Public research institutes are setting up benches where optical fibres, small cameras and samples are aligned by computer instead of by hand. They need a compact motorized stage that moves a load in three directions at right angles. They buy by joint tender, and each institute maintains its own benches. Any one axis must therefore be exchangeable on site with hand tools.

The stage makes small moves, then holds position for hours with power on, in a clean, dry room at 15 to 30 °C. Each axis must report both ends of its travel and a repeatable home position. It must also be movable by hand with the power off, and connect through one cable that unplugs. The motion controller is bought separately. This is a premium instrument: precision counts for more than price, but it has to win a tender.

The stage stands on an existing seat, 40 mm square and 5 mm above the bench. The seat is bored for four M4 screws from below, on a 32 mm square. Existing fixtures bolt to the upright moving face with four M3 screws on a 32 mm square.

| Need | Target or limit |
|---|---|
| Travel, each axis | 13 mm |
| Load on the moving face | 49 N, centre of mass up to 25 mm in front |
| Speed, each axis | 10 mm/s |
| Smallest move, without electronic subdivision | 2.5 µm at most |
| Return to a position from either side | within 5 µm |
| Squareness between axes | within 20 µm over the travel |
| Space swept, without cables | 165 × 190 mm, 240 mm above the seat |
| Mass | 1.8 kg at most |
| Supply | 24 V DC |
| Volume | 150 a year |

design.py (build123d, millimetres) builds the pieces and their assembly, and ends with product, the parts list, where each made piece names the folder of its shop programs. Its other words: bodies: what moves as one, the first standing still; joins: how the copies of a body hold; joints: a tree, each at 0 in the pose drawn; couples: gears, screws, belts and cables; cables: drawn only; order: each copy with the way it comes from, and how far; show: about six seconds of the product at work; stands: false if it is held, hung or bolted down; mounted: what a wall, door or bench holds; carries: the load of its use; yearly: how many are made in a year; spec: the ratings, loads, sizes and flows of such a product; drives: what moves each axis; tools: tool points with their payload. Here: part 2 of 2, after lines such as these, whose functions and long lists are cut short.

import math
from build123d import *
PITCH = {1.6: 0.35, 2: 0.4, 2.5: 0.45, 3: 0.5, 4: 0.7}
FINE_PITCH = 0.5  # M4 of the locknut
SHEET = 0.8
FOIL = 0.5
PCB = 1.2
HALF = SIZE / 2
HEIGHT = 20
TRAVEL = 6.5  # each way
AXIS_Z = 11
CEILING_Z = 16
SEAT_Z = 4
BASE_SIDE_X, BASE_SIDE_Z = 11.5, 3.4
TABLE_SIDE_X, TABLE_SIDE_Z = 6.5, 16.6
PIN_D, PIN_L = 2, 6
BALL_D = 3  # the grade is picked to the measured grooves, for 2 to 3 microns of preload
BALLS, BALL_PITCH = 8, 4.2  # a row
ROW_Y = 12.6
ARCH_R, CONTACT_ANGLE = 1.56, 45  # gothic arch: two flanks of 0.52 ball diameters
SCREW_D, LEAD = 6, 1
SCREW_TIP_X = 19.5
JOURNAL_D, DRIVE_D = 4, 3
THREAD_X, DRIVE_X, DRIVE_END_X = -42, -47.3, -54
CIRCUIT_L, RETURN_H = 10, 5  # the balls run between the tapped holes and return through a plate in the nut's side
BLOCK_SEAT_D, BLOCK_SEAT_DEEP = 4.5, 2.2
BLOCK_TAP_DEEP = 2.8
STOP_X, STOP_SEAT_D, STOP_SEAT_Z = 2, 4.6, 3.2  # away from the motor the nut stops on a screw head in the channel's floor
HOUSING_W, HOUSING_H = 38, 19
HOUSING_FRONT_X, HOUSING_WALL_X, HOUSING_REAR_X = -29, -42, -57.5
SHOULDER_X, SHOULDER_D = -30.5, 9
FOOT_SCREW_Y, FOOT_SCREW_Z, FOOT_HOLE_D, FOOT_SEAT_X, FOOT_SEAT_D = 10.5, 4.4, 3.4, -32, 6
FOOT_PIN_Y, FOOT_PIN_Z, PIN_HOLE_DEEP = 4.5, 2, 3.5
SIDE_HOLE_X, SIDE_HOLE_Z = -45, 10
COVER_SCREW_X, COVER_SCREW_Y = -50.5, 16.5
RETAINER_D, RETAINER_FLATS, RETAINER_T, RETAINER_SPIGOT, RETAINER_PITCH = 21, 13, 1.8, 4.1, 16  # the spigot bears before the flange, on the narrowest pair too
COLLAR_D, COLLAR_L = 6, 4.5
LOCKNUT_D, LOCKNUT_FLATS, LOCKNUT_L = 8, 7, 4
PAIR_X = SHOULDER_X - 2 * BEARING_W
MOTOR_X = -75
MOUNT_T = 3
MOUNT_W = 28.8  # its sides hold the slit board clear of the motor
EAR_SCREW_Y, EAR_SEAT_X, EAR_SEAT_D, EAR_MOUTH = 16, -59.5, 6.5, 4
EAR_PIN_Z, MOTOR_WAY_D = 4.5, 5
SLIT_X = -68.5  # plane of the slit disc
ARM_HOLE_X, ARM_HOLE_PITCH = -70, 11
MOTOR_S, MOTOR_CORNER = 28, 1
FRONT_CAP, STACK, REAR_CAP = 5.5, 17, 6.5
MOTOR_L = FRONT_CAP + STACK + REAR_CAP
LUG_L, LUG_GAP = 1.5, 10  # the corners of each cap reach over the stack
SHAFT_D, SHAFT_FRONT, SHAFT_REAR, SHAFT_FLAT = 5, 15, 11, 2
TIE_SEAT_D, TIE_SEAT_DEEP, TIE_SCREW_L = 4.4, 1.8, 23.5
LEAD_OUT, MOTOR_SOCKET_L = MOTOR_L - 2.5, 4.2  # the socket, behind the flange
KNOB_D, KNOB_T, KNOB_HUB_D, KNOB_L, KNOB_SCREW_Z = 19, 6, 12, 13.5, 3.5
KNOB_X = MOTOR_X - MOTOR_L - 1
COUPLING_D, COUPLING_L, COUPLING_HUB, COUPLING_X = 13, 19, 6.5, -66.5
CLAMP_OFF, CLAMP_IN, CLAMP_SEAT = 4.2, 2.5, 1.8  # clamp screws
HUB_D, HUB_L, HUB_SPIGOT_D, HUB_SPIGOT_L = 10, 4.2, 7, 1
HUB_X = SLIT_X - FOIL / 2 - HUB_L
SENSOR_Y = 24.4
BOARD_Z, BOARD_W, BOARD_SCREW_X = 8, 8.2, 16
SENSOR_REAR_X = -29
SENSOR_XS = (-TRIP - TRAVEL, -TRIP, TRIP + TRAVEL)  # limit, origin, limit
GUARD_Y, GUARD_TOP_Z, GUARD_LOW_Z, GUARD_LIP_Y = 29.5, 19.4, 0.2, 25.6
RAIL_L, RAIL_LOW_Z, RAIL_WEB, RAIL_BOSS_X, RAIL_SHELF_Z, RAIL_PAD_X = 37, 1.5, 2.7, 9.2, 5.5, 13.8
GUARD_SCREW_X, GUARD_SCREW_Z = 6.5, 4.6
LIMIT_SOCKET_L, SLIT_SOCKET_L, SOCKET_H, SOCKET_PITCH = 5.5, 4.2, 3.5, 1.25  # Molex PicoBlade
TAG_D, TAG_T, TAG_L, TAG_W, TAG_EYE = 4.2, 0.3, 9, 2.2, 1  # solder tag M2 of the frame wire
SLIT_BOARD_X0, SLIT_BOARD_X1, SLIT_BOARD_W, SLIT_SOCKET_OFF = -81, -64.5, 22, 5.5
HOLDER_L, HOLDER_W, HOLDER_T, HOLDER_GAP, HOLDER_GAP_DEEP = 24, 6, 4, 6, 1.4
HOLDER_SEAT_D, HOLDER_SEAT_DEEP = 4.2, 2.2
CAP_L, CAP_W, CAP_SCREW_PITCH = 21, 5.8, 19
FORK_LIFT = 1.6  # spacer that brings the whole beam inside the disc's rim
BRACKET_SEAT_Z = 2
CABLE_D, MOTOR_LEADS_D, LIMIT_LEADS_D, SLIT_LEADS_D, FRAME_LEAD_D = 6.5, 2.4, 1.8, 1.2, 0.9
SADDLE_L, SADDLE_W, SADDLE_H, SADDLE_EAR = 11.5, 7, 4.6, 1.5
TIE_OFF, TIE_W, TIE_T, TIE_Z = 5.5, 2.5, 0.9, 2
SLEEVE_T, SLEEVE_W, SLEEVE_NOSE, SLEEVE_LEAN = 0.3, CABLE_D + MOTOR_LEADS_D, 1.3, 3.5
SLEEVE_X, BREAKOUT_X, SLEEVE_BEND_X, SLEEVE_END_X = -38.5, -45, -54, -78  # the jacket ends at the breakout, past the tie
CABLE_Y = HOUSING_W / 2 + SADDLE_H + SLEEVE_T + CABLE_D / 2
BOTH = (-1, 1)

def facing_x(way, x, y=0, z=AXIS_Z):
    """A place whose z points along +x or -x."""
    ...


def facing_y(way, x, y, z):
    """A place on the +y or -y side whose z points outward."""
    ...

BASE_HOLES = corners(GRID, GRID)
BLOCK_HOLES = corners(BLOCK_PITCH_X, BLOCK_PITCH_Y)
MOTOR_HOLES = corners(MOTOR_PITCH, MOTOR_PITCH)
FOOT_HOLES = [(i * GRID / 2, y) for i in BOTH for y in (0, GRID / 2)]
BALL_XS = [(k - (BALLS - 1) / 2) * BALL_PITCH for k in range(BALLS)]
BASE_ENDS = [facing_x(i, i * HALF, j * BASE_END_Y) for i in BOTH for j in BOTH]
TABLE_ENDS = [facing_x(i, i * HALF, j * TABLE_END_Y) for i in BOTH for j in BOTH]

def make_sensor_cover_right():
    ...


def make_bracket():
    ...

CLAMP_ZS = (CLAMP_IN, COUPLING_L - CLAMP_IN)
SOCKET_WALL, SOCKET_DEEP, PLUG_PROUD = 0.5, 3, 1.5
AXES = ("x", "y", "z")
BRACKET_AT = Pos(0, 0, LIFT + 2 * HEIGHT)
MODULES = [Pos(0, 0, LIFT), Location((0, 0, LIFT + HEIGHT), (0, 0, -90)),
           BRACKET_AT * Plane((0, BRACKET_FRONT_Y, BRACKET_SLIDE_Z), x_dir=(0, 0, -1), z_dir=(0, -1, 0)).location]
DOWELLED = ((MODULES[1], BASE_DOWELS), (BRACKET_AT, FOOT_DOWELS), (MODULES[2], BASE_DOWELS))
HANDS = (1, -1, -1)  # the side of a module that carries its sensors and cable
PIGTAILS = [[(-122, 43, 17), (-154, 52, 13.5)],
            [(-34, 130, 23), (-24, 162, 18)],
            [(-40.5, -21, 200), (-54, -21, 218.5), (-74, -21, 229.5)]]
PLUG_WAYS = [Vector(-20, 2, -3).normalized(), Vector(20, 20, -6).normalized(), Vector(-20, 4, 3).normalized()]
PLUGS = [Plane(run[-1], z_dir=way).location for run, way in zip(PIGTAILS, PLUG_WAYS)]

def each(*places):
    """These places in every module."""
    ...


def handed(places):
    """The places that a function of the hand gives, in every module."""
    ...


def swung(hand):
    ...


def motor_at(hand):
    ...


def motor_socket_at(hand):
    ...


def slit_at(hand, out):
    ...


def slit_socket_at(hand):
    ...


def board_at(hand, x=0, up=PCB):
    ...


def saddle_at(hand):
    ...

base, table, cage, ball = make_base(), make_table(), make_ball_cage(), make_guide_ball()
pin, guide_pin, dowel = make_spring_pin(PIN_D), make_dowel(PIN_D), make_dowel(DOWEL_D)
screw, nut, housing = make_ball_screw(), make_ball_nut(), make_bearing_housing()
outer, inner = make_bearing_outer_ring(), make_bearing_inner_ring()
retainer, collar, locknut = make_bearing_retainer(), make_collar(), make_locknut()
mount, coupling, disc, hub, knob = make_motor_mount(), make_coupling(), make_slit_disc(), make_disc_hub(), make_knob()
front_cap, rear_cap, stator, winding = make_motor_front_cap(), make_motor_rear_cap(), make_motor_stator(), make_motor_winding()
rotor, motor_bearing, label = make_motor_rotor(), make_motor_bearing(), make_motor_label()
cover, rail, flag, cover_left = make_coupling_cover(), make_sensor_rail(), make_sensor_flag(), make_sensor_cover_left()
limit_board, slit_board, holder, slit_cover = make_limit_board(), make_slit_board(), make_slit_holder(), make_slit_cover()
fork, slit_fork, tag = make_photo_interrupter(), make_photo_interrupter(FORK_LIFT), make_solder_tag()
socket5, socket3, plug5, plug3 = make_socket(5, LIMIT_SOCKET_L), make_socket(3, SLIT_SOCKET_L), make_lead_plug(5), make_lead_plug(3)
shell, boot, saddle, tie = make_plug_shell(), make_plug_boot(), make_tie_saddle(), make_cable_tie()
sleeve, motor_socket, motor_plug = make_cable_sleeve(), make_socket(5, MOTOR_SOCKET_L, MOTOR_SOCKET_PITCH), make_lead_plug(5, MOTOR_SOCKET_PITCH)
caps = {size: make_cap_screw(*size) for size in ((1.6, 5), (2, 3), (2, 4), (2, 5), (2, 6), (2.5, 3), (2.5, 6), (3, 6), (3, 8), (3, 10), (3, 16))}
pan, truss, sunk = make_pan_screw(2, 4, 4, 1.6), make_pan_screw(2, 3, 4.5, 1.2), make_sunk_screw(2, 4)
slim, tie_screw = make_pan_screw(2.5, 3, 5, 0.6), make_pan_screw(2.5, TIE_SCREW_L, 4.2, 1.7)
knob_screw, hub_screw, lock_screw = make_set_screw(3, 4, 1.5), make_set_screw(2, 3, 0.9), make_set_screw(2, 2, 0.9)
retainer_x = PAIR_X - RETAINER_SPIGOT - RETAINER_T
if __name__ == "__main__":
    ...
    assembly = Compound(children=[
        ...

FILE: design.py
        BRACKET_AT * make_bracket(),  # Bracket-1
        *[p * cage for p in each(*[Pos(0, j * ROW_Y, AXIS_Z) for j in BOTH])],  # Ball cage
        *[p * ball for p in each(*[Pos(x, j * ROW_Y, AXIS_Z) for j in BOTH for x in BALL_XS])],  # Guide ball
        *[p * truss for p in each(*BASE_ENDS)],  # Base end screw
        *[p * slim for p in each(*TABLE_ENDS)],  # Table end screw
        *[p * caps[2.5, 3] for p in each(Pos(STOP_X, 0, STOP_SEAT_Z))],  # Stop screw
        *[p * guide_pin for p in each(*[facing_x(1, -HALF - PIN_L / 2, j * FOOT_PIN_Y, FOOT_PIN_Z) for j in BOTH])],  # Guide pin
        *[p * pin for p in each(*[facing_x(1, HOUSING_REAR_X - PIN_L / 2, j * EAR_SCREW_Y, EAR_PIN_Z) for j in BOTH])],  # Locating pin
        *[p * Pos(x, y, -PIN_L / 2) * dowel for p, holes in DOWELLED for x, y in holes],  # Dowel
        *[MODULES[1] * Pos(x, y, SEAT_Z) * caps[3, 8] for x, y in BASE_HOLES],  # Stack screw
        *[BRACKET_AT * Pos(x, y, BRACKET_SEAT_Z) * caps[3, 6] for x, y in FOOT_HOLES],  # Foot screw
        *[MODULES[2] * Pos(x, y, SEAT_Z) * caps[3, 10] for x, y in BASE_HOLES],  # Upright screw
        *[p * caps[2, 4] for p in each(*[Pos(x, y, HEIGHT - BLOCK_SEAT_DEEP) for x, y in BLOCK_HOLES])],  # Block screw
        *[p * screw for p in each(facing_x(1, SHOULDER_X))],  # Ball screw
        *[p * nut for p in MODULES],  # Ball nut
        *[p * housing for p in MODULES],  # Bearing housing
        *[p * caps[3, 16] for p in each(*[facing_x(-1, FOOT_SEAT_X, j * FOOT_SCREW_Y, FOOT_SCREW_Z) for j in BOTH])],  # Housing screw
        *[p * outer for p in each(facing_x(-1, SHOULDER_X), facing_x(1, PAIR_X))],  # Bearing outer ring
        *[p * inner for p in each(facing_x(-1, SHOULDER_X), facing_x(1, PAIR_X))],  # Bearing inner ring
        *[p * retainer for p in each(facing_x(1, retainer_x))],  # Bearing retainer
        *[p * caps[2.5, 6] for p in each(*[facing_x(-1, retainer_x, j * RETAINER_PITCH / 2) for j in BOTH])],  # Retainer screw
        *[p * collar for p in each(facing_x(1, PAIR_X - COLLAR_L))],  # Collar
        *[p * locknut for p in each(facing_x(1, PAIR_X - COLLAR_L - LOCKNUT_L) * Rot(0, 0, 90))],  # Locknut
        *[p * lock_screw for p in each(Pos(PAIR_X - COLLAR_L - LOCKNUT_L / 2, 0, AXIS_Z + LOCKNUT_D / 2))],  # Locknut set screw
        *[p * coupling for p in each(facing_x(1, COUPLING_X))],  # Coupling
        *[p * caps[1.6, 5] for p in each(*[Pos(COUPLING_X + z, CLAMP_OFF, AXIS_Z + CLAMP_SEAT) for z in CLAMP_ZS])],  # Clamp screw
        *[p * mount for p in MODULES],  # Motor mount
        *[p * caps[3, 6] for p in each(*[facing_x(-1, EAR_SEAT_X, j * EAR_SCREW_Y) for j in BOTH])],  # Mount screw
        *[p * front_cap for p in handed(lambda h: [motor_at(h)])],  # Motor front cap
        *[p * stator for p in handed(lambda h: [motor_at(h)])],  # Motor stator
        *[p * winding for p in handed(lambda h: [motor_at(h)])],  # Motor winding
        *[p * rear_cap for p in handed(lambda h: [motor_at(h)])],  # Motor rear cap
        *[p * motor_bearing for p in each(facing_x(1, MOTOR_X - FRONT_CAP + 1), facing_x(-1, MOTOR_X - FRONT_CAP - STACK - 1))],  # Motor bearing
        *[p * tie_screw for p in each(*[facing_x(-1, MOTOR_X - MOTOR_L + TIE_SEAT_DEEP, y, AXIS_Z + z) for y, z in MOTOR_HOLES])],  # Motor tie screw
        *[p * label for p in each(facing_x(1, MOTOR_X - MOTOR_L))],  # Motor rating ring
        *[p * motor_socket for p in handed(lambda h: [motor_socket_at(h)])],  # Motor socket
        *[p * motor_plug for p in handed(lambda h: [motor_socket_at(h)])],  # Motor plug
        *[p * rotor for p in each(facing_x(1, MOTOR_X))],  # Motor rotor
        *[p * caps[2.5, 6] for p in each(*[facing_x(1, MOTOR_X + MOUNT_T, y, AXIS_Z + z) for y, z in MOTOR_HOLES])],  # Motor screw
        *[p * hub for p in each(facing_x(1, HUB_X))],  # Disc hub
        *[p * hub_screw for p in each(Pos(HUB_X + HUB_L / 2, 0, AXIS_Z + SHAFT_FLAT + 3))],  # Hub set screw
        *[p * disc for p in handed(lambda h: [facing_x(1, HUB_X + HUB_L) * swung(h)])],  # Slit disc
        *[p * knob for p in each(facing_x(-1, KNOB_X))],  # Knob
        *[p * knob_screw for p in each(*[facing_x(-1, KNOB_X) * Rot(0, 0, a) * facing_y(1, 0, SHAFT_FLAT + 4, KNOB_SCREW_Z) for a in (0, 90)])],  # Knob set screw
        *[p * cover for p in MODULES],  # Coupling cover
        *[p * sunk for p in each(*[Pos(COVER_SCREW_X, j * COVER_SCREW_Y, HOUSING_H) for j in BOTH])],  # Sunk screw
        *[p * rail for p in handed(lambda h: [swung(h)])],  # Sensor rail
        *[p * tag for p in handed(lambda h: [facing_y(h, -BASE_SIDE_X, HALF + RAIL_WEB, BASE_SIDE_Z) * Rot(0, 0, 180)])],  # Frame tag
        *[p * caps[2, 6] for p in handed(lambda h: [facing_y(h, i * BASE_SIDE_X, HALF + RAIL_WEB + t, BASE_SIDE_Z) for i, t in zip(BOTH, (TAG_T, 0))])],  # Rail screw
        *[p * limit_board for p in handed(lambda h: [board_at(h, up=0)])],  # Limit board
        *[p * pan for p in handed(lambda h: [board_at(h, i * BOARD_SCREW_X) for i in BOTH])],  # Board screw
        *[p * fork for p in handed(lambda h: [board_at(h, x) * Rot(0, 0, 90) for x in SENSOR_XS])],  # Limit sensor
        *[p * socket5 for p in handed(lambda h: [board_at(h, SENSOR_REAR_X)])],  # Limit socket
        *[p * plug5 for p in handed(lambda h: [board_at(h, SENSOR_REAR_X)])],  # Limit plug
        *[p * flag for p in handed(lambda h: [swung(h)])],  # Sensor flag
        *[p * caps[2, 3] for p in handed(lambda h: [facing_y(h, i * TABLE_SIDE_X, HALF + FOIL, TABLE_SIDE_Z) for i in BOTH])],  # Flag screw
        MODULES[0] * make_sensor_cover_right(),  # Sensor cover right-1
        *[p * cover_left for p in MODULES[1:]],  # Sensor cover left
        *[p * slit_board for p in handed(lambda h: [slit_at(h, 0)])],  # Slit board
        *[p * slit_fork for p in handed(lambda h: [slit_at(h, 0) * Location((SLIT_X - ARM_HOLE_X, 0, 0), (180, 0, 0))])],  # Slit sensor
        *[p * socket3 for p in handed(lambda h: [slit_socket_at(h)])],  # Slit socket
        *[p * plug3 for p in handed(lambda h: [slit_socket_at(h)])],  # Slit plug
        *[p * holder for p in handed(lambda h: [slit_at(h, PCB)])],  # Slit holder
        *[p * caps[2, 5] for p in handed(lambda h: [slit_at(h, PCB + HOLDER_T - HOLDER_SEAT_DEEP) * Pos(0, j * ARM_HOLE_PITCH / 2) for j in BOTH])],  # Holder screw
        *[p * slit_cover for p in handed(lambda h: [slit_at(h, PCB + HOLDER_T)])],  # Slit cover
        *[p * caps[2, 4] for p in handed(lambda h: [facing_y(h, i * GUARD_SCREW_X, GUARD_Y, GUARD_SCREW_Z) for i in BOTH])],  # Guard screw
        *[p * pan for p in handed(lambda h: [slit_at(h, PCB + HOLDER_T + SHEET) * Pos(0, j * CAP_SCREW_PITCH / 2) for j in BOTH])],  # Cover screw
        *[p * saddle for p in handed(lambda h: [saddle_at(h)])],  # Tie saddle
        *[p * caps[3, 6] for p in handed(lambda h: [saddle_at(h) * Pos(0, 0, SADDLE_EAR)])],  # Saddle screw
        *[p * tie for p in handed(lambda h: [saddle_at(h) * Pos(-TIE_OFF, 0, 0) * swung(h)])],  # Cable tie
        *[p * sleeve for p in handed(lambda h: [facing_y(h, 0, CABLE_Y, SIDE_HOLE_Z)])],  # Cable sleeve
        *[p * shell for p in PLUGS],  # Plug shell
        *[p * boot for p in PLUGS],  # Plug boot
    ])


# ---------------------------------------------------------------- product

# Copies in one module, where there is more than one
COUNT = {"Ball cage": 2, "Guide ball": 2 * BALLS, "Base end screw": 4, "Table end screw": 4, "Guide pin": 2, "Locating pin": 2, "Dowel": 2, "Block screw": 4,
         "Housing screw": 2, "Bearing outer ring": 2, "Bearing inner ring": 2, "Retainer screw": 2, "Clamp screw": 2, "Mount screw": 2,
         "Motor bearing": 2, "Motor tie screw": 4, "Motor screw": 4, "Knob set screw": 2, "Sunk screw": 2, "Rail screw": 2, "Board screw": 2,
         "Limit sensor": 3, "Flag screw": 2, "Holder screw": 2, "Guard screw": 2, "Cover screw": 2}
MOTOR_PARTS = ("Motor front cap", "Motor stator", "Motor winding", "Motor rear cap", "Motor bearing", "Motor tie screw", "Motor rating ring", "Motor socket")
GUARDS = ("Sensor cover right-1", "Sensor cover left-1", "Sensor cover left-2")
DOWEL_SEATS = ("Table-1", "Table-2", "Bracket-1")
CARRIERS = ("frame", "x table", "y table")  # the body that each module's base belongs to
STACK_SCREWS, FOOT_SCREWS, UPRIGHT_SCREWS = [[f"{piece} screw-{k + 1}" for k in range(4)] for piece in ("Stack", "Foot", "Upright")]
HOLDING_TORQUE, EFFICIENCY = 48, 0.9  # N mm
THRUST = round(2 * math.pi * HOLDING_TORQUE * EFFICIENCY / LEAD, -1)
PAYLOAD = 49  # N
# Both stops act on the nut itself, so its joint to the table carries the payload only; the stalled motor gives half of the screw's rating
# A guide's end ball presses its flank with 1.6 GPa under the payload and 1.9 GPa under 5 N m; it dents at 4.2
BALL_TURN = math.degrees(1 / BALL_D / math.cos(math.radians(CONTACT_ANGLE)))  # for a millimetre of the table


def copies(m, *pieces):
    return [f"{piece}-{m * COUNT.get(piece, 1) + k + 1}" for piece in pieces for k in range(COUNT.get(piece, 1))]


def point(m, *local):
    return [round(v, 3) for v in (MODULES[m] * Pos(*local)).position]


def way(m, *local):
    return [round(v, 3) for v in (MODULES[m] * Pos(*local)).position - MODULES[m].position]


def standing(m):
    return copies(m, "Base", "Stop screw", "Guide pin", "Locating pin", "Bearing housing", "Housing screw", "Bearing outer ring", "Bearing retainer", "Retainer screw",
                  "Motor mount", "Mount screw", *MOTOR_PARTS, "Motor screw", "Coupling cover", "Sunk screw", "Sensor rail", "Rail screw",
                  "Limit board", "Board screw", "Limit sensor", "Limit socket", "Limit plug", "Slit board", "Slit sensor", "Slit socket",
                  "Slit plug", "Slit holder", "Holder screw", "Slit cover", "Cover screw", "Tie saddle", "Saddle screw", "Cable tie",
                  "Cable sleeve", "Motor plug", "Plug shell", "Plug boot", "Base end screw", "Frame tag", "Guard screw") + [GUARDS[m]]


def sliding(m):
    return copies(m, "Table", "Block screw", "Ball nut", "Sensor flag", "Flag screw", "Table end screw")


def turning(m):
    return copies(m, "Ball screw", "Bearing inner ring", "Collar", "Locknut", "Locknut set screw", "Coupling", "Clamp screw", "Motor rotor",
                  "Disc hub", "Hub set screw", "Slit disc", "Knob", "Knob set screw")


def rows(m):
    """Each ball row: its name, its side, a middle ball, and the cage with the others."""
    for k, (j, title) in enumerate(zip(BOTH, ("left", "right"))):
        balls = copies(m, "Guide ball")[k * BALLS:(k + 1) * BALLS]
        yield f"{AXES[m]} {title}", j, balls.pop(BALLS // 2), [copies(m, "Ball cage")[k], *balls]


def joins(m):
    pairs = (("Guide pin", "Bearing housing", "press"), ("Locating pin", "Bearing housing", "press"), ("Slit disc", "Disc hub", "glue"),
             ("Coupling", "Ball screw", "clamp"), ("Coupling", "Motor rotor", "clamp"), ("Limit sensor", "Limit board", "solder"),
             ("Limit socket", "Limit board", "solder"), ("Slit sensor", "Slit board", "solder"), ("Slit socket", "Slit board", "solder"),
             ("Limit plug", "Limit socket", "press"), ("Slit plug", "Slit socket", "press"), ("Motor plug", "Motor socket", "press"),
             ("Cable tie", "Tie saddle", "tie"), ("Cable tie", "Cable sleeve", "tie"))
    return [*[[copy, *copies(m, other), how] for piece, other, how in pairs for copy in copies(m, piece)],
            *[[copy, DOWEL_SEATS[m], "press"] for copy in copies(m, "Dowel")]]


def joints(m):
    name, along = AXES[m], {"on": CARRIERS[m], "at": point(m, 0, 0, AXIS_Z), "axis": way(m, 1, 0, 0)}
    return [{"name": name, "type": "slide", "moves": f"{name} table", "range": [-TRAVEL, TRAVEL], **along},
            {"name": f"{name} screw", "type": "hinge", "moves": f"{name} spindle", **along},
            *[{"name": f"{row} cage", "type": "slide", "moves": f"{row} row", "range": [-TRAVEL / 2, TRAVEL / 2], **along} for row, *_ in rows(m)],
            *[{"name": f"{row} roll", "type": "hinge", "on": f"{row} row", "moves": f"{row} ball", "at": point(m, BALL_XS[BALLS // 2], j * ROW_Y, AXIS_Z),
               "axis": way(m, 0, 0, -j)} for row, j, *_ in rows(m)]]


def couples(m):
    name = AXES[m]
    return [{"follows": f"{name} screw", "drive": name, "ratio": -360 / LEAD, "between": copies(m, "Ball screw", "Ball nut"), "unit": True},
            *[{"follows": f"{row} {joint}", "drive": name, "ratio": ratio, "between": [middle, *copies(m, race)], "friction": True, "planet": True}
              for row, _, middle, _ in rows(m) for joint, ratio, race in (("cage", 0.5, "Base"), ("roll", BALL_TURN, "Table"))]]


def cables(m):
    hand, body = HANDS[m], CARRIERS[m]

    def run(*stations):
        return [[body, point(m, x, hand * y, z), way(m, u, hand * v, w)] for (x, y, z), (u, v, w) in stations]

    def sleeved(y, z):
        """From the breakout, under the tie and out of the sleeve's far end, that far off its middle."""
        return [((x, CABLE_Y + y + out, SIDE_HOLE_Z + z), (-1, slope, 0))
                for x, out, slope in ((BREAKOUT_X, 0, 0), (SLEEVE_BEND_X + TIE_W, 0, 0), (SLEEVE_BEND_X - TIE_W, lean * TIE_W, lean), (SLEEVE_END_X, SLEEVE_LEAN, lean))]

    lean = SLEEVE_LEAN / (SLEEVE_BEND_X - SLEEVE_END_X)
    pigtail = run(*sleeved(0, MOTOR_LEADS_D / 2))
    free = [Vector(pigtail[-1][1]), *map(Vector, PIGTAILS[m])]
    pigtail += [[body, list(b), list((c - a).normalized())] for a, b, c in zip(free, free[1:], free[2:])]
    pigtail += [[body, list(free[-1] + PLUG_WAYS[m]), list(PLUG_WAYS[m])]]
    slit_y, slit_z = MOUNT_W / 2 + PCB + SOCKET_H / 2, AXIS_Z - hand * SLIT_SOCKET_OFF
    motor = run(*sleeved(0, -CABLE_D / 2), ((-88, 27, 7.5), (-1, -0.85, 0.15)), ((MOTOR_X - LEAD_OUT, MOTOR_S / 2 + PLUG_PROUD, AXIS_Z), (-0.5, -1, 0)))
    slit = run(*sleeved(-2.2, -2.4), ((-88, 24, (slit_z + 7.5) / 2), (0, -1, -0.4 * hand)), ((SLIT_BOARD_X0 - PLUG_PROUD, slit_y, slit_z), (1, 0, 0)))
    limit = run(((BREAKOUT_X, CABLE_Y, SIDE_HOLE_Z + 1), (1, 0, 0)), ((SLEEVE_X, CABLE_Y - 0.8, SIDE_HOLE_Z + 1), (1, -0.25, 0)),
                ((SENSOR_REAR_X - PLUG_PROUD, SENSOR_Y, BOARD_Z + PCB + SOCKET_H / 2), (1, 0, 0)))
    frame = run(((BREAKOUT_X, CABLE_Y, SIDE_HOLE_Z - 1), (1, 0, 0)), ((SLEEVE_X, CABLE_Y - 0.8, SIDE_HOLE_Z - 1.5), (1, -0.2, -0.2)),
                ((SENSOR_REAR_X, SENSOR_Y, RAIL_SHELF_Z), (1, -0.2, -0.4)),
                ((TAG_W / 2 - TAG_L - BASE_SIDE_X, HALF + RAIL_WEB + TAG_T, BASE_SIDE_Z), (1, -0.3, 0)))
    return [{"d": d, "finish": "black rubber", "through": through}
            for d, through in ((CABLE_D, pigtail), (MOTOR_LEADS_D, motor), (SLIT_LEADS_D, slit), (LIMIT_LEADS_D, limit), (FRAME_LEAD_D, frame))]


def steps(m, base_screws):
    """One module, built up on what lies beneath it."""
    name, hand = AXES[m], HANDS[m]
    top, side, far, rear = (0, 0, 1), (0, hand, 0), (1, 0, 0), (-1, 0, 0)

    def put(what, local=None, travel=30):
        what = copies(m, what) if isinstance(what, str) else what
        return {"put": what, "from": way(m, *local), "travel": travel} if local else {"put": what}

    def group(title, inner, local, travel):
        return [{"group": f"{name} {title}", "steps": inner}, put([f"@{name} {title}"], local, travel)]

    ends = copies(m, "Base end screw", "Table end screw")
    rings = list(zip(copies(m, "Bearing outer ring"), copies(m, "Bearing inner ring")))
    return [
        *([put("Base", top), put(base_screws, top)] if base_screws else [put("Base")]), put("Stop screw", top),
        *[put([*caged, middle], (0, j, 0)) for _, j, middle, caged in rows(m)], put("Table", rear, 45),
        put(ends[:2] + ends[4:6], rear, 10), put(ends[2:4] + ends[6:], far, 10),
        *group("drive", [
            put("Bearing housing"), put("Guide pin", far), put("Locating pin", rear), put(list(rings[0]), rear), put(list(rings[1]), rear),
            put(copies(m, "Ball screw", "Ball nut"), far, 40),
            put("Collar", rear), put("Locknut", rear), put("Locknut set screw", top)], rear, 50),
        # The housing's screws are tightened last, with the nut drawn up to the table and wound toward the motor, so that the two are in line
        put("Housing screw", rear, 45), put("Bearing retainer", rear), put("Retainer screw", rear), put("Block screw", top), put("Coupling", rear),
        *group("motor", [
            put(copies(m, *MOTOR_PARTS, "Motor rotor")), put("Disc hub", far), put("Hub set screw", top), put("Slit disc", far),
            put("Motor mount", far), put("Motor screw", far), put("Knob", rear),
            put(copies(m, "Knob set screw")[:1], top), put(copies(m, "Knob set screw")[1:], (0, 1, 0))], rear, 30),
        *[{"put": [copy], "path": [way(m, -6, 0, 0), way(m, 0, 15 * j, 0)]} for j, copy in zip(BOTH, copies(m, "Mount screw"))],
        put("Clamp screw", top), put("Coupling cover", top), put("Sunk screw", top),
        *group("limits", [
            put("Limit board"), put("Limit sensor", top), put("Limit socket", top), put("Sensor rail", (0, 0, -1)), put("Board screw", top)], side, 15),
        put("Frame tag", side, 15), put("Rail screw", side, 15), put("Sensor flag", top, 15), put("Flag screw", side, 15),
        *group("slit sensor", [put("Slit board"), put("Slit sensor", (0, -hand, 0)), put("Slit socket", side)], side, 15),
        put("Slit holder", side, 15), put("Holder screw", side, 15), put("Tie saddle", side, 15), put("Saddle screw", side, 15),
        put("Limit plug", rear, 5), put("Slit plug", rear, 5), put("Motor plug", side, 5), put("Cable sleeve", side, 15),
        put(copies(m, "Plug shell", "Plug boot"), top), {"put": copies(m, "Cable tie"), "in_place": "tied"},
        put([GUARDS[m]], side, 15), put("Guard screw", side, 15), put("Slit cover", side, 15), put("Cover screw", side, 15)]


def made(folder, material, finish):
    return {"folder": folder, "material": material, "finish": finish}


def unit(name, material, finish, grams, threads=(), **more):
    return {"bought": name, "material": material, "finish": finish, "grams": grams, **({"threads": list(threads)} if threads else {}), **more}


def thread(male, d, start, end, pitch=None):
    return {"male": male, "d": d, "pitch": pitch or PITCH[d], "from": list(start), "to": list(end)}


def standard(name, finish="stainless steel"):
    return {"bought": name, "finish": finish}


PLATED = "stainless steel"
MOTOR = "five-phase stepper motor 28 x 29, double shaft 5, 0.72 deg, 0.75 A a phase, 0.048 N m"
BALL_SCREW = "ground ball screw 6 x 1 with preloaded square nut 13 x 11.5 x 24, ends and nut to order, thread 50 long, 0.55 kN"
STRIP = "linear ball cage strip 7 x 1, POM, captive 3 mm balls at 4.2 pitch, cut to 8 balls"
BEARING = "angular contact ball bearing 4 x 11 x 4, of a preloaded pair"
PLUG = "Hirose HR10A-10J-12P cable connector, 12 pins, 2 A"
FORK = "photo-interrupter Sharp GP1S097HCZ0F, 2 mm gap"

product = {
    "name": "Motorized XYZ precision stage",
    "yearly": 150,
    "pieces": {
        "Base": made("base", "bearing steel 100Cr6", PLATED),
        "Table": made("table", "bearing steel 100Cr6", PLATED),
        "Bracket": made("bracket", "steel C45", PLATED),  # aluminium would bend three times as far under the payload
        "Bearing housing": made("bearing_housing", "steel C45", PLATED),
        "Bearing retainer": made("bearing_retainer", "alloy steel 42CrMo4", "blackened steel"),
        "Collar": made("collar", "alloy steel 42CrMo4", "blackened steel"),
        "Locknut": {**made("locknut", "alloy steel 42CrMo4", "blackened steel"), "threads": [thread(False, JOURNAL_D, (0, 0, 0), (0, 0, LOCKNUT_L), FINE_PITCH)]},
        "Motor mount": made("motor_mount", "steel C45", PLATED),
        "Disc hub": made("disc_hub", "aluminium 6061-T6", "aluminium"),
        "Slit disc": made("slit_disc", "stainless steel 304", "stainless steel"),
        "Knob": made("knob", "aluminium 6061-T6", "black anodised"),
        "Coupling cover": made("coupling_cover", "stainless steel 304", "stainless steel"),
        "Sensor rail": made("sensor_rail", "aluminium 6061-T6", "black anodised"),
        "Sensor flag": made("sensor_flag", "stainless steel 304", "stainless steel"),
        "Sensor cover right": made("sensor_cover_right", "stainless steel 304", "stainless steel"),
        "Sensor cover left": made("sensor_cover_left", "stainless steel 304", "stainless steel"),
        "Limit board": made("limit_board", "FR4", "green plastic"),
        "Slit board": made("slit_board", "FR4", "green plastic"),
        "Slit holder": made("slit_holder", "aluminium 6061-T6", "black anodised"),
        "Slit cover": made("slit_cover", "stainless steel 304", "stainless steel"),
        "Motor front cap": unit(MOTOR, "die-cast aluminium", "#454548 paint", 10, [thread(False, 2.5, (x, y, 0), (x, y, -FRONT_CAP - LUG_L)) for x, y in MOTOR_HOLES]),
        "Motor stator": unit(MOTOR, "laminated steel", "black paint", 39),
        "Motor winding": unit(MOTOR, "copper", "copper", 13),
        "Motor rear cap": unit(MOTOR, "die-cast aluminium", "#454548 paint", 9),
        "Motor bearing": unit(MOTOR, "bearing steel", "bright steel", 2.3),
        "Motor tie screw": unit(MOTOR, "steel", "blackened steel", 1, [thread(True, 2.5, (0, 0, -STACK), (0, 0, -TIE_SCREW_L))]),
        "Motor rating ring": unit(MOTOR, "polyester", "#e3dc6a plastic", 0.1),
        "Motor socket": unit(MOTOR, "PA66", "white plastic", 0.15),
        "Motor rotor": unit(MOTOR, "steel", "ground steel", 32),
        "Ball screw": unit(BALL_SCREW, "bearing steel", "bright steel", 12.5, [
            thread(True, SCREW_D, (0, 0, 0), (0, 0, SCREW_TIP_X - SHOULDER_X), LEAD),
            thread(True, JOURNAL_D, (0, 0, THREAD_X - SHOULDER_X), (0, 0, DRIVE_X - SHOULDER_X), FINE_PITCH)]),
        "Ball nut": unit(BALL_SCREW, "bearing steel", "blackened steel", 21, [
            thread(False, SCREW_D, (-CIRCUIT_L / 2, 0, AXIS_Z), (CIRCUIT_L / 2, 0, AXIS_Z), LEAD),
            *[thread(False, 2, (x, y, CEILING_Z), (x, y, CEILING_Z - BLOCK_TAP_DEEP)) for x, y in BLOCK_HOLES]]),
        "Ball cage": unit(STRIP, "acetal (POM)", "black plastic", 0.27),
        "Guide ball": unit(STRIP, "hardened stainless steel 440C", "stainless steel", 0.11),
        "Bearing outer ring": unit(BEARING, "bearing steel", "bright steel", 1.2),
        "Bearing inner ring": unit(BEARING, "bearing steel", "bright steel", 0.5),
        "Coupling": unit("clamping disc coupling 13 x 19, bores 5 and 3, 0.25 N m", "aluminium", "aluminium", 5.5,
                         [thread(False, 1.6, (CLAMP_OFF, -0.3, z), (CLAMP_OFF, -4.2, z)) for z in CLAMP_ZS]),
        "Limit sensor": unit(FORK, "PPS", "black plastic", 0.1),
        "Slit sensor": unit(f"{FORK}, on a {FORK_LIFT} mm lead spacer", "PPS", "black plastic", 0.1),  # the spacer is a loose pad on its leads
        "Frame tag": unit("solder tag M2, straight", "brass, tinned", "tinned", 0.06),
        "Limit socket": unit("Molex PicoBlade header 53048-0510, 5 ways, 1 A", "PA66", "white plastic", 0.15),
        "Limit plug": unit("Molex PicoBlade plug 51021-0500, 5 ways, 1 A", "PA66", "white plastic", 0.1),
        "Motor plug": unit("Molex Pico-SPOX plug 87439-0500, 5 ways, 2 A on AWG 26", "PA66", "white plastic", 0.1),
        "Slit socket": unit("Molex PicoBlade header 53261-0371, 3 ways, 1 A", "PA66", "white plastic", 0.1),
        "Slit plug": unit("Molex PicoBlade plug 51021-0300, 3 ways, 1 A", "PA66", "white plastic", 0.07),
        "Plug shell": unit(PLUG, "zinc", "chrome", 11),
        "Plug boot": unit(PLUG, "rubber", "black rubber", 4),
        "Cable sleeve": unit("heat-shrink tube 9.5, 2:1, 40 long", "polyolefin", "black plastic", 0.4, flexible=True),
        "Tie saddle": unit("screw-on cable tie mount, M3", "PA66", "white plastic", 0.2),
        "Cable tie": unit("cable tie 2.5 x 100, nylon, 80 N", "PA66", "white plastic", 0.2, flexible=True),
        "Locating pin": unit("slotted spring pin ISO 8752 2 x 6", "stainless spring steel", "stainless steel", 0.1),
        # The flat head lets the mounting screws pass before the table reaches its stop
        "Table end screw": unit("slim head screw M2.5x3, head 5 x 0.6", "stainless steel", "stainless steel", 0.2, [thread(True, 2.5, (0, 0, 0), (0, 0, -3))]),
        "Base end screw": unit("truss head screw M2x3, JIS B 1111", "stainless steel", "stainless steel", 0.2, [thread(True, 2, (0, 0, 0), (0, 0, -3))]),
        "Sunk screw": unit("countersunk precision screw M2x4, JCIS 10-70", "stainless steel", "stainless steel", 0.1, [thread(True, 2, (0, 0, -0.6), (0, 0, -4))]),
        "Dowel": standard("ISO2338 3x6"),
        "Guide pin": standard("ISO2338 2x6"),
        # Screws in the drive and at the ends of the grooves are set with thread-locking compound, not listed as joins
        "Stack screw": standard("ISO4762 M3x8"),
        "Foot screw": standard("ISO4762 M3x6"),
        "Upright screw": standard("ISO4762 M3x10"),
        "Block screw": standard("ISO4762 M2x4 12.9", PLATED),
        "Stop screw": standard("ISO4762 M2.5x3 12.9", "blackened steel"),
        "Housing screw": standard("ISO4762 M3x16 12.9", "blackened steel"),
        "Retainer screw": standard("ISO4762 M2.5x6 12.9", "blackened steel"),
        "Locknut set screw": standard("ISO4026 M2x2"),  # has a brass tip
        "Clamp screw": standard("ISO4762 M1.6x5", "blackened steel"),
        "Mount screw": standard("ISO4762 M3x6"),
        "Motor screw": standard("ISO4762 M2.5x6"),
        "Hub set screw": standard("ISO4026 M2x3"),
        "Knob set screw": standard("ISO4026 M3x4"),
        "Rail screw": standard("ISO4762 M2x6"),
        "Board screw": standard("ISO7045 M2x4"),
        "Flag screw": standard("ISO4762 M2x3"),
        "Guard screw": standard("ISO4762 M2x4"),
        "Holder screw": standard("ISO4762 M2x5"),
        "Cover screw": standard("ISO7045 M2x4"),
        "Saddle screw": standard("ISO4762 M3x6"),
    },
    "bodies": {
        "frame": standing(0),
        "x table": sliding(0) + standing(1) + STACK_SCREWS + copies(0, "Dowel"),
        "y table": sliding(1) + standing(2) + FOOT_SCREWS + UPRIGHT_SCREWS + ["Bracket-1"] + copies(1, "Dowel") + copies(2, "Dowel"),
        "z table": sliding(2),
        **{f"{name} spindle": turning(m) for m, name in enumerate(AXES)},
        **{f"{row} row": caged for m in range(3) for row, _, _, caged in rows(m)},
        **{f"{row} ball": [middle] for m in range(3) for row, _, middle, _ in rows(m)},
    },
    "joins": [join for m in range(3) for join in joins(m)],
    # A slide's range is the working travel; the limit sensors trip LIMIT_MARGIN and the nut stops it OVERRUN beyond
    "joints": [joint for m in range(3) for joint in joints(m)],
    "couples": [couple for m in range(3) for couple in couples(m)],
    "drives": [{"joint": name, "by": copies(m, "Motor stator", "Motor rotor"), "rated": THRUST / 2, "peak": THRUST, "speed": 10, "brake": False}
               for m, name in enumerate(AXES)],
    "tools": [{"on": "Table-3", "at": point(2, 0, 0, HEIGHT), "payload_kg": 5}],
    "carries": [{"on": ["Table-3"], "newtons": PAYLOAD}],
    # Each module has one pigtail with a 12-pin plug; drivers, supply and stop button are in the outside controller.
    #   Motor supply: five-phase pentagon driver, 24 V, 0.75 A a phase and 1.5 A a lead, pins 1 to 5, by the 2.4 mm branch (AWG 26) to the socket in the rear cap. No brake.
    #   Sensor supply: 5 to 24 V DC, 25 mA, pin 9, with 0 V on pin 11; each board makes its own 3.3 V.
    #   Frame: pin 12, by the 0.9 mm wire to the tag, whose screw goes into the base.
    #   Limit board, by the 1.8 mm branch: limits on pins 6 and 7 and origin on 10, open drain for NPN inputs, 50 mA, off when shaded.
    #   Slit board, by the 1.2 mm branch: one pulse a turn on pin 8.
    #   All branches leave the jacket at its end, on the fixed side of the tie; the motor and slit cores fold back singly inside the sleeve.
    #   The controller's stop button cuts the step pulses; holding current keeps Z up. Without power a loaded Z sinks, so it is lowered first.
    "cables": [cable for m in range(3) for cable in cables(m)],
    # The finished stage is screwed to its raised seat from below, by four M4 that reach 4 to 7 into the base.
    # One module comes off from above: 7.5 each way bares two of its screws, half a turn short of the stop.
    "order": [*steps(0, []), {"put": copies(0, "Dowel"), "from": [0, 0, 1], "travel": 10}, *steps(1, STACK_SCREWS),
              {"put": copies(1, "Dowel"), "from": [0, 0, 1], "travel": 10},
              {"group": "bracket", "steps": [{"put": ["Bracket-1"]}, {"put": copies(2, "Dowel"), "from": [0, -1, 0], "travel": 10}]},
              {"put": ["@bracket"], "from": [0, 0, 1], "travel": 30}, {"put": FOOT_SCREWS, "from": [0, 0, 1], "travel": 90},
              *steps(2, UPRIGHT_SCREWS)],
    "show": [{"move": {"x": TRAVEL, "y": -TRAVEL, "z": -TRAVEL}, "seconds": 1}, {"move": {"x": -TRAVEL}, "seconds": 1.5},
             {"move": {"y": TRAVEL}, "seconds": 1.5}, {"move": {"z": TRAVEL}, "seconds": 1.5}, {"move": {"x": 0, "y": 0, "z": 0}, "seconds": 1}],
    "stands": False,
    "mounted": ["Base-1"],
    "spec": {"grams": 1770, "volts": 24, "loads": [{"on": "Table-3", "newtons": PAYLOAD, "way": [0, 0, -1], "at": point(2, 0, 0, HEIGHT)}],
             "work": [{"drive": "z", "by": "motor", "out": "z", "travel": 2 * TRAVEL, "newtons": PAYLOAD, "rated": THRUST / 2}],
             "mates": [["Table-3", "holes 32"], ["Base-1", "holes 32"]]},
}
